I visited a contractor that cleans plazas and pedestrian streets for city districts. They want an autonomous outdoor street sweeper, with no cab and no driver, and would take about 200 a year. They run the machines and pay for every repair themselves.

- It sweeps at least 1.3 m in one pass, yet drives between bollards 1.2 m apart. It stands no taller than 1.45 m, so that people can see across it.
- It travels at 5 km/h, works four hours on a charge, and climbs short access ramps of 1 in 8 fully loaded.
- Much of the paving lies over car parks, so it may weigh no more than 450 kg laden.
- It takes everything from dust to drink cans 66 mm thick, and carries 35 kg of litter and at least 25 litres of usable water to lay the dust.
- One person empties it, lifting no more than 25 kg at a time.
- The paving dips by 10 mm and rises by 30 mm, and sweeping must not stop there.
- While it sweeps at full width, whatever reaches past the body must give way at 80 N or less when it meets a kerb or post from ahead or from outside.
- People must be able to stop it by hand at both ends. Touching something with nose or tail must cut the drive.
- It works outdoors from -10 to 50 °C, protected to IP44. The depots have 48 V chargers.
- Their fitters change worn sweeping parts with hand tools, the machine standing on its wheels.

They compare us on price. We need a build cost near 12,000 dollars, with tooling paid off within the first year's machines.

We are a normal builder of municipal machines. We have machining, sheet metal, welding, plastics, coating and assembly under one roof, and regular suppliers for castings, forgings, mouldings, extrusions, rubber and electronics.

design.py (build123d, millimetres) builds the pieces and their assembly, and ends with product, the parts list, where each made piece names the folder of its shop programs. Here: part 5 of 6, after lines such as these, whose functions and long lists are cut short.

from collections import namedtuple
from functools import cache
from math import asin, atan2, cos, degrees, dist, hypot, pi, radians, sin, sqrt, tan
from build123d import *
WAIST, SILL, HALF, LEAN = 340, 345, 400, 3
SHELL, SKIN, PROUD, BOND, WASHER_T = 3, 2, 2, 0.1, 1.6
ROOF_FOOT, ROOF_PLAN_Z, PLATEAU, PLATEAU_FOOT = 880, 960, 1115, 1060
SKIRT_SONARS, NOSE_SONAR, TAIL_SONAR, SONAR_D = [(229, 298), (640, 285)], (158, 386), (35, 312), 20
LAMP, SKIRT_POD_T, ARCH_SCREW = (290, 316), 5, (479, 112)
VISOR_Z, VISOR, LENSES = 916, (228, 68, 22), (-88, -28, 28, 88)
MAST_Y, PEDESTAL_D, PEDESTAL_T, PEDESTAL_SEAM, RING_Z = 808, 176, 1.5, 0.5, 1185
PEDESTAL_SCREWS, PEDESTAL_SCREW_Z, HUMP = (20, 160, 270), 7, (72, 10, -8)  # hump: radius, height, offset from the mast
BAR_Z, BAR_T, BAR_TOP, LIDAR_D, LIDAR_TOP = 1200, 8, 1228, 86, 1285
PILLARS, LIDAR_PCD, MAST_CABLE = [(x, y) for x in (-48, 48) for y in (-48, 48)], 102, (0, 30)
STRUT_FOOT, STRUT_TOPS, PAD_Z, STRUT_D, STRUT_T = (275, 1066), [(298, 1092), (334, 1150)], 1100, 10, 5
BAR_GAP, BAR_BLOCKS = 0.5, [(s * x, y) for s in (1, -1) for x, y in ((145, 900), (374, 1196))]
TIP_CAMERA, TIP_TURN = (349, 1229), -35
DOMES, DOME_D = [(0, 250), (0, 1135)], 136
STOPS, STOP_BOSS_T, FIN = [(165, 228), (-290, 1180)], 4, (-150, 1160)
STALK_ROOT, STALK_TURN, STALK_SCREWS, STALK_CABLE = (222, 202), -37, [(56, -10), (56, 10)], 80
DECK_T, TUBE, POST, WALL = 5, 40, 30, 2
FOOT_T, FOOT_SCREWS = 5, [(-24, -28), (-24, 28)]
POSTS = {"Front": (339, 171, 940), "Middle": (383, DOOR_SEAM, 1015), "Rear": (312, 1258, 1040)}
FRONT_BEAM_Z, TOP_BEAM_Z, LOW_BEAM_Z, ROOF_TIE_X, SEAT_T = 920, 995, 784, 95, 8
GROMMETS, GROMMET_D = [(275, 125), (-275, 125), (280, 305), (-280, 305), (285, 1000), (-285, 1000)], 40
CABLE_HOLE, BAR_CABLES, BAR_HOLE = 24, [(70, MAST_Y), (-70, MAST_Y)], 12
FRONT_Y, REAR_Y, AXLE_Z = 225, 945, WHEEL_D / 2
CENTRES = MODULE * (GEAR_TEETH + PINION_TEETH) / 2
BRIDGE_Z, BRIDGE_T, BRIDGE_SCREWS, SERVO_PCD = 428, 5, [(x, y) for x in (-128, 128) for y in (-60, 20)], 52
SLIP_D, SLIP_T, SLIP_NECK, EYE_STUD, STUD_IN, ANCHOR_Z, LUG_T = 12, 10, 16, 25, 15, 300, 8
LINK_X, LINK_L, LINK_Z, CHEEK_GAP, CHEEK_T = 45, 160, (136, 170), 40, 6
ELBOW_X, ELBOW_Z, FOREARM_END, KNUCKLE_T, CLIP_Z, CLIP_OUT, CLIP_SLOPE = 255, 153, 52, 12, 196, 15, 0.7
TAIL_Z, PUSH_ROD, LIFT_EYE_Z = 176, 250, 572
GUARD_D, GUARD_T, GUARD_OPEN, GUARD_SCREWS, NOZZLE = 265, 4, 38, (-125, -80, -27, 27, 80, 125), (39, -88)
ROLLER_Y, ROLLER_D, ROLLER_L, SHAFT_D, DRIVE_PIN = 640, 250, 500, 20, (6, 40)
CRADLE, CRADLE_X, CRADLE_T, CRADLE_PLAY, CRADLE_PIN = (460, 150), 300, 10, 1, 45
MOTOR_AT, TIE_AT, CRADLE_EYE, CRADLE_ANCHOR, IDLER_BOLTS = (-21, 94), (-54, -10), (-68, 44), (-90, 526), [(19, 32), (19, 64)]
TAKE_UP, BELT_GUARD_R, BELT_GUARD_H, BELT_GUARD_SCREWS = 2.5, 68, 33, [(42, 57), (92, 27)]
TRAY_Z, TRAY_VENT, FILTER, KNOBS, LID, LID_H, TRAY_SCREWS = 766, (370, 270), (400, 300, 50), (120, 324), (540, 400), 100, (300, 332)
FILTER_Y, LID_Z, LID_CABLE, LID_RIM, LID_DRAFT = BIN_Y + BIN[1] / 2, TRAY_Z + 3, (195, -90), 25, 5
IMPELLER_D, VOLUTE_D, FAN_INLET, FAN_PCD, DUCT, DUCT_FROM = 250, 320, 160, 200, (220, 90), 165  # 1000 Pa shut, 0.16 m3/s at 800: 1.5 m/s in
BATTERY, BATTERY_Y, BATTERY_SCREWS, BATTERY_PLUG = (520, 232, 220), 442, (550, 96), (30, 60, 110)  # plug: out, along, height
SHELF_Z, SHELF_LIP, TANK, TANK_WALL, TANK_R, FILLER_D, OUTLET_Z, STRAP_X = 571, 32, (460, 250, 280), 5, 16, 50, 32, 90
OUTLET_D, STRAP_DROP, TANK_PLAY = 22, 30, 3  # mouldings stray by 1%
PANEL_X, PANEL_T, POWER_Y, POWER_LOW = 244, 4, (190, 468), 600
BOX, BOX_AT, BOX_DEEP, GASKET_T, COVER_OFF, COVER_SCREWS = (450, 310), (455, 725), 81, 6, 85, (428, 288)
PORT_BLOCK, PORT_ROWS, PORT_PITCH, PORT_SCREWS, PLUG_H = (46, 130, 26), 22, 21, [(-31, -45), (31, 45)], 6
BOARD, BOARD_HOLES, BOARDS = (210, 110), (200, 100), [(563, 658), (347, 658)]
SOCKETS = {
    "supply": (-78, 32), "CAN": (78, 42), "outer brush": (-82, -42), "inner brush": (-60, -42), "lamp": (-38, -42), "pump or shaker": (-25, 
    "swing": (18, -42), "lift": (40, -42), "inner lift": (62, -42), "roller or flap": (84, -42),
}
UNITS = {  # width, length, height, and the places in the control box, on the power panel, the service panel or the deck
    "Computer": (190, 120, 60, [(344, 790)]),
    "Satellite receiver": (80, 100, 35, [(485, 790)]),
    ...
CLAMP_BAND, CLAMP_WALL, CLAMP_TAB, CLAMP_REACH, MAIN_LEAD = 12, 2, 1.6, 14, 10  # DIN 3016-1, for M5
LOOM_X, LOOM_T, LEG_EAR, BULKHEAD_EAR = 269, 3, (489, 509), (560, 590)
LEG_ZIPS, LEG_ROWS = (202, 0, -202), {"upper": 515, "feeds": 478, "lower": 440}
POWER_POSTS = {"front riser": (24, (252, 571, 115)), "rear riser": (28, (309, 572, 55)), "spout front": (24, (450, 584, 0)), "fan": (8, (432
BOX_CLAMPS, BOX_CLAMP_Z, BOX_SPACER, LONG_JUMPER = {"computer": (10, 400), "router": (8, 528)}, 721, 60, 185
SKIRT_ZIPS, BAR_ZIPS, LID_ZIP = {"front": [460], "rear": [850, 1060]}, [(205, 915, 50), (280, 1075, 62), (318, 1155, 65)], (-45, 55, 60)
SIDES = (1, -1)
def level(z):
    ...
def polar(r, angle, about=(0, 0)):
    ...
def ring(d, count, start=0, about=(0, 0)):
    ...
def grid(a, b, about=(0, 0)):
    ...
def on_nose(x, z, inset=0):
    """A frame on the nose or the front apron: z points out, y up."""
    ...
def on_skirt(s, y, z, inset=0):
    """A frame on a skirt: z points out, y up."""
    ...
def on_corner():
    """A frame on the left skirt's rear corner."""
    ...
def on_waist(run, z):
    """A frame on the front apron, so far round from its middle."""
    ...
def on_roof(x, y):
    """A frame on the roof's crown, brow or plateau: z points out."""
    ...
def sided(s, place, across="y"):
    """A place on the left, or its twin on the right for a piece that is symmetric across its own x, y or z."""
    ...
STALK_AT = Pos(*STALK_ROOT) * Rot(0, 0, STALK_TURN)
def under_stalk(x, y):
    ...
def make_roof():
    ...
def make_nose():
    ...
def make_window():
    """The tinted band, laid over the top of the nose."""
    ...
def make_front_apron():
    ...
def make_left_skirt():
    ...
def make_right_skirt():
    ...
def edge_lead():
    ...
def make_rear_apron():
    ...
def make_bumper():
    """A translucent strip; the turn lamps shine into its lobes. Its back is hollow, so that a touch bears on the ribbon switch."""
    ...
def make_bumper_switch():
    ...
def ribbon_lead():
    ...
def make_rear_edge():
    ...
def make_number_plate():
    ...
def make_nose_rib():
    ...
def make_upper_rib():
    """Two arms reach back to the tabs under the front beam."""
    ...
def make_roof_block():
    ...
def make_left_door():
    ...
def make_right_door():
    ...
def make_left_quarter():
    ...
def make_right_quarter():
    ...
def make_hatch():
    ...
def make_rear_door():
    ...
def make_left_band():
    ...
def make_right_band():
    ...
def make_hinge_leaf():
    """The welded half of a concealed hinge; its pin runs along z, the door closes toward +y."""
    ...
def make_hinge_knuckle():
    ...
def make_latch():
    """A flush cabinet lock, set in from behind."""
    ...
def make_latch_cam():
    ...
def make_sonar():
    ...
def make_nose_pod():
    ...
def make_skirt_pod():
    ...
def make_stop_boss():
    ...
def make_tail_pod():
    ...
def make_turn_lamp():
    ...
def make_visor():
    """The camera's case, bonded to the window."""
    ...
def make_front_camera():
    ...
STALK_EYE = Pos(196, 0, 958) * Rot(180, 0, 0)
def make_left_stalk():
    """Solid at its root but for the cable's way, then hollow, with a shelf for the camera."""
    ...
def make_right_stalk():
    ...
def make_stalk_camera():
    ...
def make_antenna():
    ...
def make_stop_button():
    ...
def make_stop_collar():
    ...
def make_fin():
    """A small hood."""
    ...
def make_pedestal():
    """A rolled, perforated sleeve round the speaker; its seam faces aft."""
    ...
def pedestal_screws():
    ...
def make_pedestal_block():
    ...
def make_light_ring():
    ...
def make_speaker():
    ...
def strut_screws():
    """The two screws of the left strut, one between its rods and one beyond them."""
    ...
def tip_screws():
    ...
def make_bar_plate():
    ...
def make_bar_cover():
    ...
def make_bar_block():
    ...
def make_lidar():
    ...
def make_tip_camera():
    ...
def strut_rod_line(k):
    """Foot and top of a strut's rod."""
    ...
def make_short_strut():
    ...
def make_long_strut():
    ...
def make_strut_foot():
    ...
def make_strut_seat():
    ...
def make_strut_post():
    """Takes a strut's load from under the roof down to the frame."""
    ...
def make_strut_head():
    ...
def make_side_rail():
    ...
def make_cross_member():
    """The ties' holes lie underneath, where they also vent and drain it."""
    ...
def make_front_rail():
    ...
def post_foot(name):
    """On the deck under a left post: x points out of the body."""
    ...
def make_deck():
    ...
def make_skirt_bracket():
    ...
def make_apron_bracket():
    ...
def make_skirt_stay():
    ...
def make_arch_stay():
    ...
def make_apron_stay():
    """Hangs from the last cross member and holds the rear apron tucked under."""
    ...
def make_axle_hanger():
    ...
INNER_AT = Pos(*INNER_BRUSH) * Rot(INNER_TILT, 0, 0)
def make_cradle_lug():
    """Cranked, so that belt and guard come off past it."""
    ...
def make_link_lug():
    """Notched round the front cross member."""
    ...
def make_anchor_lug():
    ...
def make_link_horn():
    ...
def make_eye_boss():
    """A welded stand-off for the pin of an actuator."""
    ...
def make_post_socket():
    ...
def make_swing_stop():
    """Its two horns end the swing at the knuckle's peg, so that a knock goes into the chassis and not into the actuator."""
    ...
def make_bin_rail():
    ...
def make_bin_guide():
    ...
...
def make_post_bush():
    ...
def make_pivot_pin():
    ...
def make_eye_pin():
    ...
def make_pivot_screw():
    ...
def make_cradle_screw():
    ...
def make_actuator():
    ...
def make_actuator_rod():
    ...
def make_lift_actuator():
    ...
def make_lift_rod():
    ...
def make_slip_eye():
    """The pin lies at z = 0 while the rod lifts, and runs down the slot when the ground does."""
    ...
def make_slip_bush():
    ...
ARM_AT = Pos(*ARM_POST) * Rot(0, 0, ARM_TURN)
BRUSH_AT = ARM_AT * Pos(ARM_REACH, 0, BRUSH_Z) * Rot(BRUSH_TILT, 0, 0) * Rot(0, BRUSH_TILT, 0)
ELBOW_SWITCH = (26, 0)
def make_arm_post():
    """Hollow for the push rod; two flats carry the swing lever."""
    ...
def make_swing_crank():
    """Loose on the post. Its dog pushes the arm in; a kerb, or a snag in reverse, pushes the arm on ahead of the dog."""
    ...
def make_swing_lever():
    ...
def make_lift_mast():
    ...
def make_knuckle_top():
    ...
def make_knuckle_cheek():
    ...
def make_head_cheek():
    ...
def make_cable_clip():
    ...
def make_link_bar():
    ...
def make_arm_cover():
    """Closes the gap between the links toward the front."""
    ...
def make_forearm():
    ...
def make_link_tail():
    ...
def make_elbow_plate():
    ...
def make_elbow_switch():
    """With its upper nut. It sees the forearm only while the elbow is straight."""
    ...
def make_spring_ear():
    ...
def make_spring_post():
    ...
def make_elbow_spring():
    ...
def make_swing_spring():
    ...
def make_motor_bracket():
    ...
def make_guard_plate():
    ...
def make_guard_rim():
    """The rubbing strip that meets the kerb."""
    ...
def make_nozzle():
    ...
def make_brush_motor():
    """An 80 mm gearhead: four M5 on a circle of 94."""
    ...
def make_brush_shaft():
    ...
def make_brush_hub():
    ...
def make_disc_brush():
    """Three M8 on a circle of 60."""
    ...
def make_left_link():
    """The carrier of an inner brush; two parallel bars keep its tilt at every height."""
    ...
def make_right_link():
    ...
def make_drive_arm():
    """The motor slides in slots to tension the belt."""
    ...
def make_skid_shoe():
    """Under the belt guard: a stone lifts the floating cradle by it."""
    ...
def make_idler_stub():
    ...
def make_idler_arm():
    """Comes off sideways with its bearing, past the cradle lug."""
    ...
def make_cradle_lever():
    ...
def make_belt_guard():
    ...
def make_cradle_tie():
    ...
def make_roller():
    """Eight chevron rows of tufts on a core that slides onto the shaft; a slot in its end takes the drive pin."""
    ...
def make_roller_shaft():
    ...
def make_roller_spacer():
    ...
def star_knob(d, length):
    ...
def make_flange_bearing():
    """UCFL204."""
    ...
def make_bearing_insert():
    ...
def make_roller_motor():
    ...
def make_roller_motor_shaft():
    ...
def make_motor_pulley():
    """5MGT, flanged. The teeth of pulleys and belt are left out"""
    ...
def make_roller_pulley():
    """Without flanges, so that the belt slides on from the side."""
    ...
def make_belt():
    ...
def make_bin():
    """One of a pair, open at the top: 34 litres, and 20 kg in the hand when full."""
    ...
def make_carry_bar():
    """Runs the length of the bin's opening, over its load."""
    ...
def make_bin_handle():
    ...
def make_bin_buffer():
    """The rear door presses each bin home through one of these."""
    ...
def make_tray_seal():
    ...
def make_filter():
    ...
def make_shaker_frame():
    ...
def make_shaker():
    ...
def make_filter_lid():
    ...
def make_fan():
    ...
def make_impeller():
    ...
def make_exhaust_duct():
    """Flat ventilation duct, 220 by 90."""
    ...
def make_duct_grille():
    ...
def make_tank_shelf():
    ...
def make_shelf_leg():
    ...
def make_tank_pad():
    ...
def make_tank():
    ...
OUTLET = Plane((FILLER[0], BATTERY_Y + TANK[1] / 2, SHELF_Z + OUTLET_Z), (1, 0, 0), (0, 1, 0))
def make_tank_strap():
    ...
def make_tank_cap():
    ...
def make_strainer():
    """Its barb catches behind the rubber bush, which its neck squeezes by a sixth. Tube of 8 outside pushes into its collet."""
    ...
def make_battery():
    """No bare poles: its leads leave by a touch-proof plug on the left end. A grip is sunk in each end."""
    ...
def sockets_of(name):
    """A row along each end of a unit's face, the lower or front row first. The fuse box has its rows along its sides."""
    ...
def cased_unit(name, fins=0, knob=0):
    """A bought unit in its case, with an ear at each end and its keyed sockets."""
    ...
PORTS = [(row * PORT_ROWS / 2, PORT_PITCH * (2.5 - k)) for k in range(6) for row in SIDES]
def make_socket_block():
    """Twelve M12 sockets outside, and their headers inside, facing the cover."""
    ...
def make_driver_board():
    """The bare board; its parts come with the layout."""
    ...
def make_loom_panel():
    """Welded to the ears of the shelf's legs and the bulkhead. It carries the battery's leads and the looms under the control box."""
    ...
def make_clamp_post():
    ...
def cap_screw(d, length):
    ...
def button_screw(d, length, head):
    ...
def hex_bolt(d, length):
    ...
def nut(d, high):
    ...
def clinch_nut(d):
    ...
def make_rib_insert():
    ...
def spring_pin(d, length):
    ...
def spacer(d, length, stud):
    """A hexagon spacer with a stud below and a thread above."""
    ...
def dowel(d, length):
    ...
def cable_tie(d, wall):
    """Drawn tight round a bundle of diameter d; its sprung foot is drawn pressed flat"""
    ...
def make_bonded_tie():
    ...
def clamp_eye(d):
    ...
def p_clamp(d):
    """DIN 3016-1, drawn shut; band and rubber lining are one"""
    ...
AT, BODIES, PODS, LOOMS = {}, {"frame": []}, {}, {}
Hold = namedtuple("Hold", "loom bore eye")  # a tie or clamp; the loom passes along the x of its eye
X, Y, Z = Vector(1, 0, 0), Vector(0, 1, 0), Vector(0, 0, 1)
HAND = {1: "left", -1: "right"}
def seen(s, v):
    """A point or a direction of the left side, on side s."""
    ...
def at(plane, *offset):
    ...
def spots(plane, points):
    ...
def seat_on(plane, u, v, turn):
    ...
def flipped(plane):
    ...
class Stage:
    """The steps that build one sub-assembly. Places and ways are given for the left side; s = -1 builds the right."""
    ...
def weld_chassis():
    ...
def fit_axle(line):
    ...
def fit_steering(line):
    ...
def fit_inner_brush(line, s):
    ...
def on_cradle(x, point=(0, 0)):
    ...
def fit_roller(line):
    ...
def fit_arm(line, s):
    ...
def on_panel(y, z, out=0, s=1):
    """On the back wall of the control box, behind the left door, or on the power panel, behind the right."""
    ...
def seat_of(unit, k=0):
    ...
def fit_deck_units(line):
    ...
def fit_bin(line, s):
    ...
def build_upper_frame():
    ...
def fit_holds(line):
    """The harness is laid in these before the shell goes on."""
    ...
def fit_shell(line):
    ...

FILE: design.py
def fit_roof(line):
    r, rest = Stage("roof"), line.fit("Roof block", Location(), glue="Front beam-1")
    roof = r.fit("Roof", Location(), glue=["Left band-1", "Right band-1", rest])
    for point in DOMES:
        r.fit("Antenna", on_roof(*point))
        r.fit("Antenna nut", flipped(on_roof(*point)).offset(SHELL + 0.03))
    for point in STOPS:
        r.fit("Stop boss", on_roof(*point), glue=roof)
        r.fit("Stop collar", on_roof(*point).offset(STOP_BOSS_T))
        r.fit("Stop button", on_roof(*point).offset(STOP_BOSS_T + 3))
        r.fit("Stop nut", flipped(on_roof(*point)).offset(SHELL + 0.07))
    r.fit("Fin", Pos(*FIN, PLATEAU), glue=roof)
    r.fit("Speaker", Pos(0, MAST_Y - 20, PLATEAU), glue=roof)
    for s in SIDES:
        h, stalk = r.side(s), Stage(f"{HAND[s]} stalk")
        shell = stalk.fit(f"{HAND[s].title()} stalk", sided(s, STALK_AT, "x"), glue=roof)  # bedded over its whole root, 100 by 40
        stalk.side(s).fit("Stalk camera", STALK_AT * STALK_EYE, glue=shell)
        r.take(stalk, Z * 250)
        for point in STALK_SCREWS:
            h.washered("Stalk screw", [flipped(under_stalk(*point)).offset(SHELL + 0.08)], washer="Stalk washer")
    line.take(r, Z * 250)
    for s in SIDES:
        h, strut, pad = line.side(s), Stage(f"{HAND[s]} strut", s=s), Plane((*STRUT_FOOT, PAD_Z))
        foot, rods = strut.fit("Strut foot", pad.offset(STRUT_T / 2)), []
        for k, piece in enumerate(("Short strut", "Long strut")):
            low, high = strut_rod_line(k)
            along = (high - low).normalized()
            rods.append(strut.fit(piece, Plane(low, (along * along.Z - Z).normalized(), along), along * 150, weld=foot))
        strut.fit("Strut head", Plane((*STRUT_TOPS[0], BAR_Z - STRUT_T / 2), Vector(*STRUT_TOPS[1]) - Vector(*STRUT_TOPS[0]), Z), weld=rods)
        h.screws("Pillar sleeve", pad.offset(-SHELL), grid(0, 60))
        h.take(strut, Z * 80)
        h.screws("Strut foot screw", pad.offset(STRUT_T), grid(0, 60))

    mast = Plane((0, MAST_Y, 0))
    line.fit("Mast grommet", at(mast, *MAST_CABLE, PLATEAU))
    line.screws("Pillar sleeve", mast.offset(PLATEAU - SHELL), PILLARS)
    line.screws("Pillar", mast.offset(PLATEAU), PILLARS, Z * 80)
    line.each("Pedestal block", [Plane((0, MAST_Y, PLATEAU), (*polar(1, angle), 0), Z) for angle in PEDESTAL_SCREWS], Z * 110, glue=roof)
    pedestal = line.fit("Pedestal", mast.offset(PLATEAU), Z * 110)
    for seat in pedestal_screws():
        line.fit("Pedestal screw", Pos(0, MAST_Y, PLATEAU) * seat.location)
    diffuser = line.fit("Light ring", mast.offset(RING_Z), glue=pedestal)
    line.fit("Light strip", mast.offset(RING_Z + 1), glue=diffuser)
    bar = Stage("sensor bar")
    plate = bar.fit("Bar plate", level(BAR_Z + BAR_T / 2))
    bar.screws("Bar grommet", level(BAR_Z + BAR_T), BAR_CABLES)
    for h in map(bar.side, SIDES):
        h.fit("Tip camera", Pos(*TIP_CAMERA, BAR_Z) * Rot(0, 0, TIP_TURN), -Z * 40)
        h.screws("Bar screw", level(BAR_Z + BAR_T), tip_screws())
        h.bonded_ties(f"{HAND[h.s]} bar", plate, [seat_on(level(BAR_Z + BAR_T), *seat) for seat in BAR_ZIPS])
    line.take(bar, Z * 80)
    line.screws("Pillar screw", mast.offset(BAR_Z + BAR_T), PILLARS)
    for h in map(line.side, SIDES):
        h.screws("Bar screw", level(BAR_Z + BAR_T), strut_screws())
    line.fit("Lidar", mast.offset(BAR_Z + BAR_T))
    line.screws("Bar screw", mast.offset(BAR_Z + BAR_T + 5), ring(LIDAR_PCD, 4), Z * 100)
    lid = Stage("bar cover")
    cover = lid.fit("Bar cover", level(BAR_GAP))
    lid.screws("Bar block", level(BAR_Z + BAR_T), BAR_BLOCKS, -Z * 40, glue=cover)
    line.take(lid, Z * 100)
    line.each("Bar cover screw", [Plane((*point, BAR_Z), X, -Z) for point in BAR_BLOCKS], -Z * 20)


def build():
    line = Stage("sweeper")
    line.take(weld_chassis())
    fit_roller(line)
    for s in SIDES:
        fit_arm(line, s)
        fit_inner_brush(line, s)
    fit_axle(line)
    fit_deck_units(line)
    for s in SIDES:
        fit_bin(line, s)
    fit_steering(line)
    line.take(build_upper_frame(), Z * 560)
    for h in map(line.side, SIDES):
        for name in POSTS:
            h.washered("Frame screw", spots(post_foot(name).offset(FOOT_T), FOOT_SCREWS), Z * 30, *[-Y * 20] * (name == "Rear"), X * 200, washer="Frame washer")
    fit_holds(line)
    fit_shell(line)
    fit_roof(line)
    return line.steps


def copies(name, piece):
    return [place * piece for place in AT[name]]


# ---------------------------------------------------------------- cables and hoses but on the arms
CABLES, LANES = [], {}
BOX_LANE, BEND = PANEL_X + BOX_DEEP - 2, 3.5  # bends, in diameters
FREE_PORTS = {"floor": [(seat, port) for seat in port_blocks()[:-1] for port in PORTS], "top": [(port_blocks()[-1], port) for port in PORTS]}


def cable(d, *way, s=1, start=(), finish="black rubber"):
    """A way is made of corners and holds. After a body's name, the next corner is a free bow that hangs over to that body."""
    stations, body = [], "frame"
    for k, station in enumerate([*start, *way]):
        if isinstance(station, str):
            body = station
        else:
            stations.append((station if isinstance(station, Hold) else Vector(seen(1 if k < len(start) else s, station)), body))
    CABLES.append((d, finish, stations))


def via(*looms):
    return [hold for loom in looms for hold in LOOMS[loom]]

def lane(hold, d, number):
    """Where a cable lies in a hold: in the first free place round the edge from the foot, and in the same one all along the loom."""
    taken, room = LANES.setdefault(hold.loom, {}), hold.bore - d
    if number not in taken:
        places = [polar(r / 4, angle) for r in range(2 * room, -1, -1) for angle in range(-90, 270, 3)]
        taken[number] = next(p for p in places if all(dist(p, q) > (d + other) / 2 - 0.1 for q, other in taken.values())), d
    return at(hold.eye, 0, *taken[number][0]).origin


def tangent(d, a, p, b):
    return BEND * d * tan(radians((p - a).get_angle(b - p)) / 2)


def corners_of(d, stations, number):
    """A cable runs straight through each hold, and bends just outside it."""
    points = [lane(station, d, number) if isinstance(station, Hold) else station for station, _ in stations]
    corners, held = [], {}
    for k, (p, (station, body)) in enumerate(zip(points, stations)):
        if isinstance(station, Hold):
            onward = (p - points[k - 1]).normalized() + (points[k + 1] - p).normalized()
            along = station.eye.x_dir * (1 if onward.dot(station.eye.x_dir) > 0 else -1)
            held |= {len(corners): (p, -along), len(corners) + 1: (p, along)}
            corners += [[p - along, body], [p + along, body]]
        else:
            corners.append([p, body])
    for k, (p, along) in [*held.items()] * 8:
        corners[k][0] = p + along * (CLAMP_BAND / 2 + tangent(d, *(corner for corner, _ in corners[k - 1 : k + 2])))
    return corners


def laid(d, finish, stations, number):
    """Straight runs with round bends."""
    corners = corners_of(d, stations, number)
    marks = [(corners[0][1], corners[0][0], corners[1][0] - corners[0][0])]
    for (a, before), (p, after), (b, _) in zip(corners, corners[1:], corners[2:]):
        bend = max(tangent(d, a, p, b), 1)
        if before != after:
            bend = max(bend, min((p - a).length, (b - p).length) - 4 * d)
        marks += [(before, p - (p - a).normalized() * bend, p - a), (after, p + (b - p).normalized() * bend, b - p)]
    marks.append((corners[-1][1], corners[-1][0], corners[-1][0] - corners[-2][0]))
    return {"d": d, "finish": finish, "through": [[on, seen(1, p), seen(1, along.normalized())] for on, p, along in marks]}


def plug(unit, way, k=0):
    """The mouth of one of a unit's sockets."""
    return at(seat_of(unit, k), *sockets_of(unit)[way], UNITS[unit][2] + PLUG_H).origin


def out_of(d, unit, way, k=0):
    """Straight out of a unit's socket, far enough to bend."""
    mouth = plug(unit, way, k)
    return [mouth, mouth + seat_of(unit, k).z_dir * 4 * d]


def socket(s, name):
    return at(on_panel(*BOARDS[SIDES.index(s)], 11.6), *SOCKETS[name]).origin


def jumper(d, a, b, x=BOX_LANE):
    """The long ones over the boards pass the clamp that parts them most evenly."""
    clamp = min(via(*BOX_CLAMPS), key=lambda hold: max(dist(tuple(end)[1:], tuple(hold.eye.origin)[1:]) for end in (a, b)))
    cable(d, a, (x, a.Y, a.Z), *[clamp] * (abs(a.Y - b.Y) > LONG_JUMPER and b.Z < BOX_CLAMP_Z), (x, b.Y, b.Z), b)


def drop(point, z):
    """Up or down into a socket."""
    return [(point.X, point.Y, z), point]


def into(plane, end, lead=30):
    """Along a unit's axis into its back."""
    return [plane.offset(-end - lead).origin, plane.offset(-end).origin]


def to_pod(name, *before):
    """A free bow, then into the socket on an actuator's motor."""
    return [f"{name} actuator", *before, PODS[name].offset(25).origin, PODS[name].origin]


def to_power(d, *load):
    """Up the front of the power panel, clear of the battery's way out, into a socket."""
    riser = "rear riser" if plug(*load).Y > POWER_POSTS["rear riser"][1][0] else "front riser"
    return [*via(riser), *out_of(d, *load)[::-1]]


def lead(d, inner, *way, s=1, wall="floor", ahead=True):
    """From a socket in the control box to the next free port, and on from its plug. Going ahead, it is tied wherever it passes under the box."""
    seat, (u, v) = FREE_PORTS[wall].pop(0)
    jumper(4 if d > 6 else 3, inner, at(seat, PORT_BLOCK[0] / 2, v, -15 - u / 3).origin)
    mouth = at(seat, u, v, 3 + 2 * PLUG_H)
    passed = [hold for hold in via("box middle", "box front") if ahead and hold.eye.origin.Y < mouth.origin.Y - 30]
    cable(d, *way, s=s, start=[mouth.origin, mouth.offset(4 * d).origin, *passed])


def wire_supply():
    red, d, (out, along, high) = "red rubber", MAIN_LEAD, BATTERY_PLUG
    plus, minus, port = (Vector(LOOM_X + clamp_eye(d)[1], BATTERY_Y + along / 2, WAIST + high + 18 * k) for k in (-1, 0, 1))
    switch = [at(seat_of("Isolator"), k, 0) for k in (-7, 7)]
    cable(d, plus, *via("plus"), *drop(plug("Fuse holder", 3), plus.Z), finish=red)
    cable(d, *drop(plug("Fuse holder", 0), 480)[::-1], *via("fuse"), *into(switch[0], 0, 40), finish=red)
    cable(d, *drop(plug("Contactor", 3), 424)[::-1], *via("isolator"), *into(switch[1], 0, 40), finish=red)
    cable(d, *out_of(d, "Contactor", 0), *via("link"), *out_of(d, "Contactor", 0, 1)[::-1], finish=red)
    cable(d, *out_of(d, "Contactor", 5, 1), *via("contactors"), *drop(plug("Fuse box", 9), 430), finish=red)
    cable(5, *drop(plug("Contactor", 5), 460)[::-1], *via("contactors"), (362, 570, 475), *drop(plug("Fuse box", 8), 460), finish=red)
    cable(d, minus, *via("minus"), *drop(plug("Fuse box", 4), minus.Z))
    charge = via("charge")
    cable(d, port, port + Y * 8, *charge[:2], (LOOM_X + 22, 795, 510), charge[2], *into(seat_of("Charge socket"), 0, 40))
    feeds, traction = via("fuse box", "corner", "feeds"), out_of(12, "Traction controller", 3)[::-1]
    cable(12, *drop(plug("Fuse box", 1), 442)[::-1], *feeds, *via("rear riser"), traction[0] - Y * 70, *traction)
    loads = [(8, "Brushless driver", 3, 0), (8, "Brushless driver", 0, 1), (8, "Main converter", 1, 0), (8, "Main converter", 0, 1), (5, "Small converter", 0, 0)]
    for (d, *load), way in zip(loads, (2, 3, 5, 6, 7)):
        cable(d, *drop(plug("Fuse box", way), 430 + 12 * (way % 5))[::-1], *feeds, *to_power(d, *load))
    cable(7, *drop(plug("Fuse box", 0), 430)[::-1], *feeds[:3], (55, FRONT_Y - CENTRES, 473), (31, FRONT_Y - CENTRES, 473))


def wire_box():
    """The supplies come over from the power panel; the computer hands on 12 V and CAN."""
    feeds = [(5, plug("Computer", 0), ("Small converter", 1)), (4, plug("Computer", 1), ("Brushless driver", 4))]
    for d, inner, source in [*feeds, *[(8, socket(s, "supply"), ("Main converter", 3, k)) for k, s in enumerate(SIDES)]]:
        lead(d, inner, *via("upper"), *to_power(d, *source))
    bus = [(plug("Brushless driver", 5), plug("Brushless driver", 6, 1)), (plug("Brushless driver", 5, 1), plug("Traction controller", 12))]
    for a, b in bus:
        jumper(4, a, b, -PANEL_X - 72)
    ends = [plug(unit, way) for unit in ("Satellite receiver", "Router") for way in (0, 1)]
    for way, end in enumerate([socket(-1, "CAN"), *ends, plug("Safety relay", 4)], 10):  # the relay's lead bears its 12 V and the watchdog
        jumper(3, plug("Computer", way), end)
    jumper(3, socket(-1, "CAN"), socket(1, "CAN"))
    fan, start = seat_of("Box fan"), plug("Computer", 16)
    cable(3, start, (BOX_LANE, start.Y, start.Z), *via("router"), (BOX_LANE, fan.origin.Y - 60, fan.origin.Z), *into(fan, 0, 20))


def along_arm(s, d, beside, z, above=0):
    """From under the deck's front grommet, at height z, out along a brush arm through its two clips."""
    hand, y, high = HAND[s], CHEEK_GAP / 2 + CHEEK_T + CLIP_OUT + beside, CLIP_Z + above
    knuckle = [at(ARM_AT, *p).origin for p in ((80, 54 + beside, z), (8, y + 12, z), (-30, y, high), (LINK_X - 3 + 4 * d, y, high))]
    rise = [at(ARM_AT, LINK_X + LINK_L + run, y, high + run * CLIP_SLOPE).origin for run in (-28, 20)]
    return [*knuckle[:2], f"{hand} knuckle", *knuckle[2:], f"{hand} arm head", *rise]


def over_elbow(s, beside):
    return [f"{HAND[s]} forearm", at(ARM_AT, 290, CHEEK_GAP / 2 + CHEEK_T + CLIP_OUT + beside - 12, 262 - 2 * beside).origin]


def down(grommet, u, v, z):
    """Down through one of the deck's grommets, (u, v) off its middle."""
    x, y = GROMMETS[grommet]
    return [(x + u, y + v, WAIST + 40), (x + u, y + v, z)]


def to_lower_loom(y, s=1):
    """Round the loom panel's front end."""
    return [(s * (LOOM_X + 14), y, LEG_ROWS["lower"] + 10), *via("lower")]


def wire_side(s):
    hand = HAND[s]
    post = via("left post") if s > 0 else via("upper", "right post")
    round_panel = [(s * (LOOM_X + 8), 300, 528)] * (s < 0)
    low = [to_lower_loom(y, s) * (s < 0) for y in (312, 304, 298)]
    gland = [at(BRUSH_AT, *p).origin for p in ((-100, 6, 104), (-65, 0, 124), (-37, 0, 124))]
    lead(7, socket(s, "outer brush"), *post, *down(0, -8, -3, 303), *along_arm(s, 7, -4, 303), *over_elbow(s, -4), *gland, s=s)
    switch = at(ARM_AT, ELBOW_X + ELBOW_SWITCH[0], ELBOW_SWITCH[1], ELBOW_Z + CHEEK_GAP / 2 + CHEEK_T + 22).origin
    lead(3, plug("Safety relay", 0), *post, *down(0, -7, 7, 311), *along_arm(s, 3, -0.5, 311, 5.5), *drop(switch, 235), s=s)
    lead(5, socket(s, "swing"), *post, (262, 140, 440), *to_pod(f"{hand} arm swing", (255, 100, 420)), s=s)
    lead(5, socket(s, "lift"), *post, (245, 140, 450), *to_pod(f"{hand} arm lift", (205, 175, 428)), s=s)
    lead(5, socket(s, "inner lift"), *low[0], *down(2, -9, -4, 312), (250, 270, 312), (215, 280, 312), *to_pod(f"{hand} inner lift", (173, 320, 305)), s=s)
    lead(4, socket(s, "lamp"), *round_panel, *post, *down(0, 9, 3, LAMP[1]), *into(on_waist(*LAMP), 22, 20), s=s)
    lead(7, socket(s, "inner brush"), *low[1], *down(2, 8, -4, 285), (330, 305, 270), f"{hand} inner link", (372, 290, 225), *[at(INNER_AT, x, 0, 124).origin for x in (70, 37)], s=s)

    nose, front, middle = on_nose(*NOSE_SONAR), *(on_skirt(1, *point, 16 - SKIRT_POD_T).origin for point in SKIRT_SONARS)
    lead(4, plug("Computer", 3 + s), *round_panel, *post, (240, 75, 410), *[at(nose, x, 0, -9).origin for x in (40, 10)], s=s)
    lead(4, plug("Computer", 4 + s), *low[2], *down(2, 0, -11, 316), (front.X, GROMMETS[2][1] - 11, 316), front + Y * 10, s=s)
    cable(4, front - Z * 10, front - Z * 26, *via(f"{hand} skirt front"), middle - Y * 40, middle - Y * 10, s=s)
    cable(4, middle + Y * 10, *via(f"{hand} skirt rear"), (364, 1190, TAIL_SONAR[1]), *into(on_corner(), 8, 20), s=s)


def wire_drives():
    motor = on_cradle(CRADLE_X - 26, (MOTOR_AT[0] - 49, MOTOR_AT[1])).origin
    cable(10, *[*via("lower"), *to_power(10, "Brushless driver", 1)][::-1], *down(2, -4, 7, 310), "cradle", (motor.X, GROMMETS[2][1] - 5, motor.Z), motor)
    for d, way, v, end in ((12, 10, -5, (100, REAR_Y + 80, 215.5)), (6, 9, 7, (160, REAR_Y + 80, 201.5))):
        aft = via("spout front", "spout rear", "middle post", "axle")
        cable(d, *out_of(d, "Traction controller", way), *aft, *down(5, 0, v, 280), (-188, GROMMETS[5][1] + v, 280), *via("under axle"), (end[0], REAR_Y + 90, 270), end)
    fan = Vector(-VOLUTE_D / 2 - PLUG_H, FILTER_Y, LID_Z + LID_H + 60)
    cable(8, *out_of(8, "Brushless driver", 4, 1), *via("fan", "fan and stop"), (-215, 960, 970), (-215, fan.Y, fan.Z), fan)
    lead(5, socket(-1, "roller or flap"), *to_lower_loom(308), *down(3, 0, 9, 285), *via("roller and flap"), (-215, 392, 285), *via("roller lift"), (-100, 360, 287), *to_pod("roller lift", (-53, 370, 262)))
    angled = PODS["litter flap"].offset(-4).origin - X * 6  # an angled plug, clear of the cradle's tie
    lead(5, socket(1, "roller or flap"), *to_lower_loom(292), *down(3, 7, 6, 280), *via("roller and flap"), (-262, 400, 262), (-262, 412, 225), "litter flap actuator", (-255, angled.Y, angled.Z), angled)
    for name, unit, y in (("pump or shaker", "Water pump", 587), ("valve", "Water valve", 581)):
        lead(5, socket(-1, name), (LOOM_X + 5, y, 537), *via("pump"), (-255, y + 10, 440), *out_of(5, unit, 0)[::-1], ahead=False)
    encoder = [Vector(x, FRONT_Y, BRIDGE_Z + BRIDGE_T + 36 + PLUG_H) for x in (12, -12)]
    lead(4, plug("Computer", 6), (LOOM_X + 14, 296, 510), via("upper")[0], *drop(encoder[0], 495))
    cable(4, *drop(encoder[1], 495)[::-1], (-70, FRONT_Y - CENTRES, 480), (-31, FRONT_Y - CENTRES, 480))


def wire_aft():
    """Stop circuit, service panel and shaker."""
    lead(3, plug("Safety relay", 1), *via("left post"), *down(0, 1, 9, 321), *into(ribbon_lead(), 0, 30))
    tail = [[*via("box rear"), (LOOM_X + 32, 790, z), *via("tail")] for z in (548, 554)]  # over the battery's leads
    lead(4, plug("Safety relay", 1), *tail[0], *down(4, 0, 0, 286), *via("rear edge"), (GROMMETS[4][0], 1232, 288), *into(edge_lead(), 0, 25), ahead=False)
    for k, way in ((0, 2), (1, 4)):
        lead(4, plug("Safety relay", 2 + k), *via("box rear")[k:], *drop(plug("Contactor", way, k), 480), ahead=False)
    lead(5, plug("Computer", 7), *via("box rear", "display"), *into(seat_of("Display"), 0, 24), ahead=False)
    lead(4, plug("Safety relay", 5), *tail[1], *into(seat_of("Reset button"), 0, 24), ahead=False)
    x, y, z = LID_CABLE[0], FILTER_Y + LID_CABLE[1], TRAY_Z + FILTER[2] + 24
    loop = [(x, y + 210, z), (x - 45, y + 210, z), (x - 45, y - 30, z), (x - 95, y - 30, z), (x - 95, FILTER_Y, z)]  # lets the tray down to the deck
    rise = [*via("box rear", "display"), (284, 835, LID_Z), *via("lid"), (242, y, 895), (x, y, 895)]
    lead(5, socket(1, "pump or shaker"), *rise, (x, y, z), *loop, (42, FILTER_Y, z), ahead=False)


def wire_roof():
    ways = iter(range(35, 17, -1))

    def roof_lead(d, inner, *way, s=1):
        lead(d, inner or plug("Computer", next(ways)), *way, s=s, wall="top", ahead=False)

    def up_mast(u, v, z):
        return [*via("roof rear", "mast"), (u, y + v, TOP_BEAM_Z), (u, y + v, z)]

    y, top = MAST_Y + MAST_CABLE[1], BAR_Z + BAR_T
    roof_lead(6, None, *up_mast(0, 1, top))
    roof_lead(4, None, *up_mast(0, -7, PLATEAU + 35), (0, MAST_Y, PLATEAU + 35))
    roof_lead(3, None, *up_mast(0, 7, RING_Z + 5), (0, MAST_Y + 78, RING_Z + 5))
    for s in SIDES:
        bar = [(70, MAST_Y, 1165), (70, MAST_Y, top + 11), *via(f"{HAND[s]} bar"), (*TIP_CAMERA, top + 11), (*TIP_CAMERA, BAR_Z)]
        roof_lead(4, None, *up_mast(7, 0, 1140), (40, y - 10, 1160), *bar, s=s)
        stalk = [at(STALK_AT, x, 0, z).origin for x, z in ((STALK_CABLE - 8, 948), (STALK_CABLE + 2, 997), (194, 986), (194, 958))]
        *across, last = via(*["brow"] * (s < 0), f"{HAND[s]} stalk")
        roof_lead(3, None, *via("roof front"), *across, (165, 196, 944) if across else (220, 288, 920), last, *stalk, s=s)
    roof_lead(5, None, *via("roof front", "brow"), (40, 196, 892), (0, 140, 892), *into(on_nose(0, VISOR_Z), -5, 35))
    front, rear = (on_roof(*point) for point in DOMES)
    roof_lead(5, plug("Satellite receiver", 8), *via("roof front", "brow"), *into(front, 16))
    roof_lead(5, plug("Satellite receiver", 10), *via("roof rear", "mast"), (64, 830, 974), *via("antenna"), *into(rear, 16))
    front, rear = (on_roof(*point) for point in STOPS)
    roof_lead(5, plug("Safety relay", 6), *via("roof front"), (215, 290, 915), *into(front, 37 - STOP_BOSS_T))
    roof_lead(5, plug("Safety relay", 7), *via("roof rear", "rear stop"), (-122, 840, 972), *via("fan and stop", "stop button"), *into(rear, 37 - STOP_BOSS_T, 40))


def pipe_water():
    """Polyurethane tube, 8 outside and 6 inside, in push-in fittings throughout."""
    blue = "#23283a rubber"
    cable(8, OUTLET.offset(9.5).origin, OUTLET.offset(66).origin, *drop(plug("Water valve", 1), 480), finish=blue)
    cable(8, *drop(plug("Water valve", 3), 445)[::-1], *drop(plug("Water pump", 2), 445), finish=blue)
    for s in SIDES:
        nozzle = [at(BRUSH_AT, *p).origin for p in ((-100, -20, 98), (-40, NOZZLE[1], 60), (*NOZZLE, 60), (*NOZZLE, 22))]
        start = [*out_of(8, "Water pump", 4 + s), *via("middle post", "spout rear", "spout front", "rear riser"), *via("upper")[::-1] * (s > 0)]
        cable(8, *via(f"{HAND[s]} post"), *down(0, 3, -8, 294), *along_arm(s, 8, 3.6, 294), *over_elbow(s, 3.6), *nozzle, s=s, start=start, finish=blue)


def harness():
    wire_supply()
    wire_box()
    for s in reversed(SIDES):
        wire_side(s)
    wire_drives()
    wire_aft()
    wire_roof()
    pipe_water()
    thickest_first = {number: laid(*run, number) for number, run in sorted(enumerate(CABLES), key=lambda entry: -entry[1][0])}
    return [thickest_first[number] for number in range(len(CABLES))]


# ---------------------------------------------------------------- the product
STEEL, C45, STAINLESS, SHEET_ALU, ALU = "mild steel S235", "steel C45", "stainless steel 303", "aluminium 5052-H32", "aluminium 6061-T6"
ABS, PC, NYLON, RUBBER = "ABS", "PC", "PA12", "rubber EPDM"
TEAL, GREEN, ORANGE, WHITE = "#1fb9c4 paint", "#74b41e paint", "#e85a28 paint", "#f0f2f6 paint"
BLACK, CHARCOAL, GREY, GLOSS, ZINC = "#1c1d21 paint", "#2a2d34 paint", "#565c68 paint", "#0c0d10 plastic", "zinc steel"
HINGE, LOCK, SONAR = "concealed weld-on hinge, 90 degrees", "flush cam lock", "ultrasonic range sensor 12 V IP67"
WHEEL = "solid rubber wheel 250 x 80 on a steel rim"
AXLE = "differential transaxle with motor 48 V 800 W 3000 rpm, gearbox 24:1, with encoder and 6 N m brake"
SERVO = "servo motor 48 V 200 W with driver, encoder and planetary gearbox 20:1, IP65"
GEAR_MOTOR = "DC gear motor 24 V 90 W, gearbox 25:1, suppressed, IP65"
ROLLER_MOTOR, BLOWER = "brushless motor 48 V 750 W 3000 rpm with Hall encoder, IP65", "centrifugal fan with brushless motor 48 V 250 W 3000 rpm"
ACTUATOR = "linear actuator 24 V 750 N 12 mm/s, stroke 50, self-locking, with potentiometer, IP65"
LIFTER = "linear actuator 24 V 750 N 12 mm/s, stroke 50, tapped rod, self-locking, with potentiometer, IP65"
TAPER_BEARING, FLANGE_UNIT = "sealed taper roller bearing 30206", "sealed flange ball bearing UCFL204"
LITTER_KG = 35


def made(material, finish, *names):
    return {name: {"folder": name.lower().replace(" ", "_"), "material": material, "finish": finish} for name in names}


def bought(name, finish, grams, **more):
    return {"bought": name, "finish": finish, "grams": grams, **more}


def tapped(d, points, start, end, pitch=None):
    return [{"male": False, "d": d, "pitch": pitch or PITCH[d], "from": [*point, start], "to": [*point, end]} for point in points]


def cross_tapped(d, start, end):
    return [{"male": False, "d": d, "pitch": PITCH[d], "from": list(start), "to": list(end)}]


def stud(d, start, end, pitch=None):
    return [{"male": True, "d": d, "pitch": pitch or PITCH[d], "from": [0, 0, start], "to": [0, 0, end]}]


def both(joint, value):
    return {f"{hand} {joint}": value for hand in HAND.values()}


def lifted(stroke):
    """In the air each brush hangs at the end of its slot."""
    lifts = [*both("arm lift", 0), *both("inner lift", 0), "roller lift"]
    return {f"{lift} {part}": travel for lift in lifts for part, travel in (("stroke", stroke), ("float", 0))}


def swung(stroke):
    """Its spring keeps each arm on the dog."""
    return {**both("arm swing stroke", stroke), **both("arm yield", 0)}


def sweeping(turns):
    return {**both("outer brush", 360 * turns), **both("inner brush", 360 * turns), "roller": 720 * turns, "fan": 1080 * turns}


if __name__ == "__main__":
    order = build()
    assembly = Compound(children=[
        *copies("Roof", make_roof()),  # Roof
        *copies("Nose", make_nose()),  # Nose
        *copies("Window", make_window()),  # Window
        *copies("Front apron", make_front_apron()),  # Front apron
        *copies("Left skirt", make_left_skirt()),  # Left skirt
        *copies("Right skirt", make_right_skirt()),  # Right skirt
        *copies("Rear apron", make_rear_apron()),  # Rear apron
        *copies("Bumper", make_bumper()),  # Bumper
        *copies("Number plate", make_number_plate()),  # Number plate
        *copies("Nose rib", make_nose_rib()),  # Nose rib
        *copies("Upper rib", make_upper_rib()),  # Upper rib
        *copies("Roof block", make_roof_block()),  # Roof block
        *copies("Bar block", make_bar_block()),  # Bar block
        *copies("Pedestal block", make_pedestal_block()),  # Pedestal block
        *copies("Left door", make_left_door()),  # Left door
        *copies("Right door", make_right_door()),  # Right door
        *copies("Left quarter", make_left_quarter()),  # Left quarter
        *copies("Right quarter", make_right_quarter()),  # Right quarter
        *copies("Hatch", make_hatch()),  # Hatch
        *copies("Rear door", make_rear_door()),  # Rear door
        *copies("Left band", make_left_band()),  # Left band
        *copies("Right band", make_right_band()),  # Right band
        *copies("Nose pod", make_nose_pod()),  # Nose pod
        *copies("Tail pod", make_tail_pod()),  # Tail pod
        *copies("Skirt pod", make_skirt_pod()),  # Skirt pod
        *copies("Visor", make_visor()),  # Visor
        *copies("Left stalk", make_left_stalk()),  # Left stalk
        *copies("Right stalk", make_right_stalk()),  # Right stalk
        *copies("Fin", make_fin()),  # Fin
        *copies("Stop boss", make_stop_boss()),  # Stop boss
        *copies("Pedestal", make_pedestal()),  # Pedestal
        *copies("Light ring", make_light_ring()),  # Light ring
        *copies("Bar plate", make_bar_plate()),  # Bar plate
        *copies("Bar cover", make_bar_cover()),  # Bar cover
        *copies("Short strut", make_short_strut()),  # Short strut
        *copies("Long strut", make_long_strut()),  # Long strut
        *copies("Strut foot", make_strut_foot()),  # Strut foot
        *copies("Strut head", make_strut_head()),  # Strut head
        *copies("Strut seat", make_strut_seat()),  # Strut seat
        *copies("Strut post", make_strut_post()),  # Strut post
        *copies("Side rail", make_side_rail()),  # Side rail
        *copies("Front rail", make_front_rail()),  # Front rail
        *copies("Bin rail", make_bin_rail()),  # Bin rail
        *copies("Bin guide", make_bin_guide()),  # Bin guide
        *copies("Front post", make_front_post()),  # Front post
        *copies("Middle post", make_middle_post()),  # Middle post
        *copies("Rear post", make_rear_post()),  # Rear post
        *copies("Keeper", make_keeper()),  # Keeper
        *copies("Cradle tie", make_cradle_tie()),  # Cradle tie
        *copies("Cross member", make_cross_member()),  # Cross member
        *copies("Front beam", make_front_beam()),  # Front beam
        *copies("Top beam", make_top_beam()),  # Top beam
        *copies("Front tie", make_front_tie()),  # Front tie
        *copies("Roof tie", make_roof_tie()),  # Roof tie
        *copies("Low beam", make_low_beam()),  # Low beam
        *copies("Rear beam", make_rear_beam()),  # Rear beam
        *copies("Deck", make_deck()),  # Deck
        *copies("Skirt bracket", make_skirt_bracket()),  # Skirt bracket
        *copies("Apron bracket", make_apron_bracket()),  # Apron bracket
        *copies("Skirt stay", make_skirt_stay()),  # Skirt stay
        *copies("Arch stay", make_arch_stay()),  # Arch stay
        *copies("Apron stay", make_apron_stay()),  # Apron stay
        *copies("Axle hanger", make_axle_hanger()),  # Axle hanger
        *copies("Cradle lug", make_cradle_lug()),  # Cradle lug
        *copies("Link lug", make_link_lug()),  # Link lug
        *copies("Anchor lug", make_anchor_lug()),  # Anchor lug
        *copies("Link horn", make_link_horn()),  # Link horn
        *copies("Eye boss", make_eye_boss()),  # Eye boss
        *copies("Post socket", make_post_socket()),  # Post socket
        *copies("Swing stop", make_swing_stop()),  # Swing stop
        *copies("Case side", make_case_side()),  # Case side
        *copies("Case lintel", make_case_lintel()),  # Case lintel
        *copies("Case door", make_case_door()),  # Case door
        *copies("Case front", make_case_front()),  # Case front
        *copies("Case back", make_case_back()),  # Case back
        *copies("Chute cheek", make_chute_cheek()),  # Chute cheek
        *copies("Chute hood", make_chute_hood()),  # Chute hood
        *copies("Bulkhead", make_bulkhead()),  # Bulkhead
        *copies("Splitter", make_splitter()),  # Splitter
        *copies("Flap shaft", make_flap_shaft()),  # Flap shaft
        *copies("Flap leaf", make_flap_leaf()),  # Flap leaf
        *copies("Flap lever", make_flap_lever()),  # Flap lever
        *copies("Flap lug", make_flap_lug()),  # Flap lug
        *copies("Mouth seal", make_mouth_seal()),  # Mouth seal
        *copies("Tray seal", make_tray_seal()),  # Tray seal
        *copies("Cover gasket", make_cover_gasket()),  # Cover gasket
        *copies("Cross flap", make_cross_flap()),  # Cross flap
        *copies("Side flap", make_side_flap()),  # Side flap
        *copies("Cross strip", make_cross_strip()),  # Cross strip
        *copies("Side strip", make_side_strip()),  # Side strip
        *copies("Post foot", make_post_foot()),  # Post foot
        *copies("Mast bridge", make_mast_bridge()),  # Mast bridge
        *copies("Nose tab", make_nose_tab()),  # Nose tab
        *copies("Electronics panel", make_electronics_panel()),  # Electronics panel
        *copies("Box hood", make_box_hood()),  # Box hood
        *copies("Box floor", make_box_floor()),  # Box floor
        *copies("Power panel", make_power_panel()),  # Power panel
        *copies("Splash wall", make_splash_wall()),  # Splash wall
        *copies("Electronics cover", make_electronics_cover()),  # Electronics cover
        *copies("Filter deck", make_filter_deck()),  # Filter deck
        *copies("Filter tray", make_filter_tray()),  # Filter tray
        *copies("Service panel", make_service_panel()),  # Service panel
        *copies("Front hub", make_front_hub()),  # Front hub
        *copies("Front axle", make_front_axle()),  # Front axle
        *copies("Axle spacer", make_axle_spacer()),  # Axle spacer
        *copies("Fork crown", make_fork_crown()),  # Fork crown
        *copies("Fork leg", make_fork_leg()),  # Fork leg
        *copies("Spindle", make_spindle()),  # Spindle
        *copies("Steering head", make_steering_head()),  # Steering head
        *copies("Steering gear", make_steering_gear()),  # Steering gear
        *copies("Steering pinion", make_steering_pinion()),  # Steering pinion
        *copies("Steering bridge", make_steering_bridge()),  # Steering bridge
        *copies("Pivot sleeve", make_pivot_sleeve()),  # Pivot sleeve
        *copies("Pivot pin", make_pivot_pin()),  # Pivot pin
        *copies("Roller shaft", make_roller_shaft()),  # Roller shaft
        *copies("Arm post", make_arm_post()),  # Arm post
        *copies("Swing lever", make_swing_lever()),  # Swing lever
        *copies("Swing crank", make_swing_crank()),  # Swing crank
        *copies("Lift mast", make_lift_mast()),  # Lift mast
        *copies("Knuckle top", make_knuckle_top()),  # Knuckle top
        *copies("Knuckle cheek", make_knuckle_cheek()),  # Knuckle cheek
        *copies("Head cheek", make_head_cheek()),  # Head cheek
        *copies("Link bar", make_link_bar()),  # Link bar
        *copies("Forearm", make_forearm()),  # Forearm
        *copies("Arm cover", make_arm_cover()),  # Arm cover
        *copies("Link tail", make_link_tail()),  # Link tail
        *copies("Elbow plate", make_elbow_plate()),  # Elbow plate
        *copies("Spring ear", make_spring_ear()),  # Spring ear
        *copies("Spring post", make_spring_post()),  # Spring post
        *copies("Elbow spring", make_elbow_spring()),  # Elbow spring
        *copies("Relief spring", make_elbow_spring()),  # Relief spring
        *copies("Swing spring", make_swing_spring()),  # Swing spring
        *copies("Motor bracket", make_motor_bracket()),  # Motor bracket
        *copies("Guard plate", make_guard_plate()),  # Guard plate
        *copies("Guard rim", make_guard_rim()),  # Guard rim
        *copies("Brush hub", make_brush_hub()),  # Brush hub
        *copies("Carry bar", make_carry_bar()),  # Carry bar
        *copies("Left link", make_left_link()),  # Left link
        *copies("Right link", make_right_link()),  # Right link
        *copies("Drive arm", make_drive_arm()),  # Drive arm
        *copies("Skid shoe", make_skid_shoe()),  # Skid shoe
        *copies("Idler stub", make_idler_stub()),  # Idler stub
        *copies("Idler arm", make_idler_arm()),  # Idler arm
        *copies("Cradle lever", make_cradle_lever()),  # Cradle lever
        *copies("Bin", make_bin()),  # Bin
        *copies("Belt guard", make_belt_guard()),  # Belt guard
        *copies("Duct grille", make_duct_grille()),  # Duct grille
        *copies("Shaker frame", make_shaker_frame()),  # Shaker frame
        *copies("Filter lid", make_filter_lid()),  # Filter lid
        *copies("Exhaust duct", make_exhaust_duct()),  # Exhaust duct
        *copies("Tank shelf", make_tank_shelf()),  # Tank shelf
        *copies("Shelf leg", make_shelf_leg()),  # Shelf leg
        *copies("Loom panel", make_loom_panel()),  # Loom panel
        *copies("Clamp post", make_clamp_post()),  # Clamp post
        *copies("Tank", make_tank()),  # Tank
        *copies("Tank strap", make_tank_strap()),  # Tank strap
        *copies("Slip eye", make_slip_eye()),  # Slip eye
        *copies("Roller spacer", make_roller_spacer()),  # Roller spacer
        *copies("Driver board", make_driver_board()),  # Driver board
        *copies("Hinge leaf", make_hinge_leaf()),  # Hinge leaf
        *copies("Hinge knuckle", make_hinge_knuckle()),  # Hinge knuckle
        *copies("Latch", make_latch()),  # Latch
        *copies("Latch cam", make_latch_cam()),  # Latch cam
        *copies("Sonar", make_sonar()),  # Sonar
        *copies("Side sonar", make_sonar()),  # Side sonar
        *copies("Turn lamp", make_turn_lamp()),  # Turn lamp
        *copies("Front camera", make_front_camera()),  # Front camera
        *copies("Stalk camera", make_stalk_camera()),  # Stalk camera
        *copies("Tip camera", make_tip_camera()),  # Tip camera
        *copies("Antenna", make_antenna()),  # Antenna
        *copies("Stop button", make_stop_button()),  # Stop button
        *copies("Stop collar", make_stop_collar()),  # Stop collar
        *copies("Stop nut", nut(22, 6)),  # Stop nut
        *copies("Bumper switch", make_bumper_switch()),  # Bumper switch
        *copies("Rear edge", make_rear_edge()),  # Rear edge
        *copies("Nozzle", make_nozzle()),  # Nozzle
        *copies("Speaker", make_speaker()),  # Speaker
        *copies("Lidar", make_lidar()),  # Lidar
        *copies("Grommet", grommet(GROMMET_D, DECK_T, 5)),  # Grommet
        *copies("Mast grommet", grommet(CABLE_HOLE, SHELL + 6, 2)),  # Mast grommet
        *copies("Bar grommet", grommet(BAR_HOLE, BAR_T, 2)),  # Bar grommet
        *copies("Lid grommet", grommet(BAR_HOLE, SHELL, 3.4)),  # Lid grommet
        *copies("Tyre", make_tyre()),  # Tyre
        *copies("Rim", make_rim()),  # Rim
        *copies("Transaxle", make_transaxle()),  # Transaxle
        *copies("Half shaft", make_half_shaft()),  # Half shaft
        *copies("Wheel bearing inner ring", plain_ring(20, 28.6, 14)),  # Wheel bearing inner ring
        *copies("Wheel bearing outer ring", plain_ring(28.8, 47, 14)),  # Wheel bearing outer ring
        *copies("Taper cone", make_taper_cone()),  # Taper cone
        *copies("Taper cup", make_taper_cup()),  # Taper cup
        *copies("Spindle key", make_spindle_key()),  # Spindle key
        *copies("Steering servo", make_steering_servo()),  # Steering servo
        *copies("Servo shaft", make_servo_shaft()),  # Servo shaft

        *copies("Encoder", make_encoder()),  # Encoder
        *copies("Encoder magnet", make_encoder_magnet()),  # Encoder magnet
        *copies("Elbow switch", make_elbow_switch()),  # Elbow switch
        *copies("Pivot bush", make_pivot_bush()),  # Pivot bush
        *copies("Post bush", make_post_bush()),  # Post bush
        *copies("Crank bush", flanged_bush(30.12, 34, 42, 1.9, 12)),  # Crank bush
        *copies("Slip bush", make_slip_bush()),  # Slip bush
        *copies("Eye pin", make_eye_pin()),  # Eye pin
        *copies("Cradle screw", make_cradle_screw()),  # Cradle screw
        *copies("Pivot screw", make_pivot_screw()),  # Pivot screw
        *copies("Actuator", make_actuator()),  # Actuator
        *copies("Actuator rod", make_actuator_rod()),  # Actuator rod
        *copies("Lift actuator", make_lift_actuator()),  # Lift actuator
        *copies("Lift rod", make_lift_rod()),  # Lift rod
        *copies("Push rod", dowel(10, PUSH_ROD)),  # Push rod
        *copies("Eye stud", dowel(10, EYE_STUD)),  # Eye stud
        *copies("Brush motor", make_brush_motor()),  # Brush motor
        *copies("Brush shaft", make_brush_shaft()),  # Brush shaft
        *copies("Disc brush", make_disc_brush()),  # Disc brush
        *copies("Roller", make_roller()),  # Roller
        *copies("Flange bearing", make_flange_bearing()),  # Flange bearing
        *copies("Bearing insert", make_bearing_insert()),  # Bearing insert
        *copies("Roller motor", make_roller_motor()),  # Roller motor
        *copies("Roller motor shaft", make_roller_motor_shaft()),  # Roller motor shaft
        *copies("Belt", make_belt()),  # Belt
        *copies("Motor pulley", make_motor_pulley()),  # Motor pulley
        *copies("Roller pulley", make_roller_pulley()),  # Roller pulley
        *copies("Bin buffer", make_bin_buffer()),  # Bin buffer
        *copies("Filter", make_filter()),  # Filter
        *copies("Shaker", make_shaker()),  # Shaker
        *copies("Filter knob", star_knob(6, 60)),  # Filter knob
        *copies("Door knob", star_knob(8, 16)),  # Door knob
        *copies("Fan", make_fan()),  # Fan
        *copies("Impeller", make_impeller()),  # Impeller
        *copies("Tank cap", make_tank_cap()),  # Tank cap
        *copies("Strainer", make_strainer()),  # Strainer
        *copies("Tank bush", grommet(OUTLET_D, TANK_WALL, 3.6)),  # Tank bush
        *copies("Bin handle", make_bin_handle()),  # Bin handle
        *copies("Cable clip", make_cable_clip()),  # Cable clip
        *copies("Tube cable tie 5", cable_tie(5, WALL)),  # Tube cable tie 5
        *copies("Tube cable tie 8", cable_tie(8, WALL)),  # Tube cable tie 8
        *copies("Tube cable tie 10", cable_tie(10, WALL)),  # Tube cable tie 10
        *copies("Tube cable tie 13", cable_tie(13, WALL)),  # Tube cable tie 13
        *copies("Tube cable tie 15", cable_tie(15, WALL)),  # Tube cable tie 15
        *copies("Tube cable tie 20", cable_tie(20, WALL)),  # Tube cable tie 20
        *copies("Tube cable tie 24", cable_tie(24, WALL)),  # Tube cable tie 24
        *copies("Panel cable tie 8", cable_tie(8, LOOM_T)),  # Panel cable tie 8
        *copies("Panel cable tie 10", cable_tie(10, LOOM_T)),  # Panel cable tie 10
        *copies("Panel cable tie 13", cable_tie(13, LOOM_T)),  # Panel cable tie 13
        *copies("Panel cable tie 20", cable_tie(20, LOOM_T)),  # Panel cable tie 20
        *copies("Panel cable tie 24", cable_tie(24, LOOM_T)),  # Panel cable tie 24
        *copies("Panel cable tie 28", cable_tie(28, LOOM_T)),  # Panel cable tie 28
        *copies("Bonded cable tie", make_bonded_tie()),  # Bonded cable tie
        *copies("Cable clamp 8", p_clamp(8)),  # Cable clamp 8
        *copies("Cable clamp 10", p_clamp(10)),  # Cable clamp 10
        *copies("Cable clamp 15", p_clamp(15)),  # Cable clamp 15
        *copies("Cable clamp 18", p_clamp(18)),  # Cable clamp 18
        *copies("Cable clamp 24", p_clamp(24)),  # Cable clamp 24
        *copies("Cable clamp 28", p_clamp(28)),  # Cable clamp 28
        *copies("Clamp spacer", spacer(5, BOX_SPACER, 6)),  # Clamp spacer
        *copies("Clamp screw", button_screw(5, 8, 9.5)),  # Clamp screw
        *copies("Light strip", plain_ring(156, 159.9, 10)),  # Light strip
        *copies("Stop pin", spring_pin(8, 50)),  # Stop pin
        *copies("Drive pin", spring_pin(*DRIVE_PIN)),  # Drive pin
        *copies("Dog pin", spring_pin(10, 24)),  # Dog pin
        *copies("Clinch nut M8", clinch_nut(8)),  # Clinch nut M8
        *copies("Tank pad", make_tank_pad()),  # Tank pad
        *copies("Pillar sleeve", plain_ring(6.3, 8, SHELL)),  # Pillar sleeve
        *copies("Guard spacer", spacer(6, BELT_GUARD_H - SHELL, 10)),  # Guard spacer
        *copies("Cover spacer", spacer(6, COVER_OFF, 6)),  # Cover spacer
        *copies("Clinch nut M4", clinch_nut(4)),  # Clinch nut M4
        *copies("Clinch nut M5", clinch_nut(5)),  # Clinch nut M5
        *copies("Clinch nut M6", clinch_nut(6)),  # Clinch nut M6
        *copies("Rib insert", make_rib_insert()),  # Rib insert
        *copies("Battery", make_battery()),  # Battery
        *copies("Computer", cased_unit("Computer", fins=12)),  # Computer
        *copies("Satellite receiver", cased_unit("Satellite receiver")),  # Satellite receiver
        *copies("Router", cased_unit("Router")),  # Router
        *copies("Safety relay", cased_unit("Safety relay")),  # Safety relay
        *copies("Box fan", cased_unit("Box fan", fins=7)),  # Box fan
        *copies("Box vent", cased_unit("Box vent", fins=7)),  # Box vent
        *copies("Socket block", make_socket_block()),  # Socket block
        *copies("Traction controller", cased_unit("Traction controller", fins=8)),  # Traction controller
        *copies("Brushless driver", cased_unit("Brushless driver", fins=5)),  # Brushless driver
        *copies("Main converter", cased_unit("Main converter", fins=6)),  # Main converter
        *copies("Small converter", cased_unit("Small converter", fins=4)),  # Small converter
        *copies("Display", cased_unit("Display")),  # Display
        *copies("Isolator", cased_unit("Isolator", knob=36)),  # Isolator
        *copies("Charge socket", cased_unit("Charge socket", knob=42)),  # Charge socket
        *copies("Reset button", cased_unit("Reset button", knob=22)),  # Reset button
        *copies("Contactor", cased_unit("Contactor", knob=30)),  # Contactor
        *copies("Fuse holder", cased_unit("Fuse holder")),  # Fuse holder
        *copies("Fuse box", cased_unit("Fuse box")),  # Fuse box
        *copies("Water valve", cased_unit("Water valve")),  # Water valve
        *copies("Water pump", cased_unit("Water pump", knob=48)),  # Water pump
        *copies("Pillar", spacer(6, BAR_Z - PLATEAU, 10)),  # Pillar
        *copies("Board spacer", spacer(3, 10, 5)),  # Board spacer
        *copies("Large washer", plain_ring(5.3, 22, 2)),  # Large washer
        *copies("Stalk washer", plain_ring(5.3, 15, 1.2)),  # Stalk washer
        *copies("Thick washer", plain_ring(6.4, 17, 3)),  # Thick washer
        *copies("Wheel bolt", hex_bolt(10, 20)),  # Wheel bolt
        *copies("Axle bolt", hex_bolt(10, 35)),  # Axle bolt
        *copies("Bearing bolt", hex_bolt(10, 20)),  # Bearing bolt
        *copies("Axle nut", nut(10, 11.4)),  # Axle nut
        *copies("Front axle screw", hex_bolt(10, 25)),  # Front axle screw
        *copies("Arm cover screw", hex_bolt(6, 45)),  # Arm cover screw
        *copies("Head screw", cap_screw(8, 25)),  # Head screw
        *copies("Frame screw", cap_screw(8, 20)),  # Frame screw
        *copies("Brush screw", cap_screw(8, 25)),  # Brush screw
        *copies("Deck screw", cap_screw(6, 16)),  # Deck screw
        *copies("Pillar screw", cap_screw(6, 16)),  # Pillar screw
        *copies("Motor screw", cap_screw(6, 20)),  # Motor screw
        *copies("Rib screw", cap_screw(6, 16)),  # Rib screw
        *copies("Servo screw", cap_screw(5, 12)),  # Servo screw
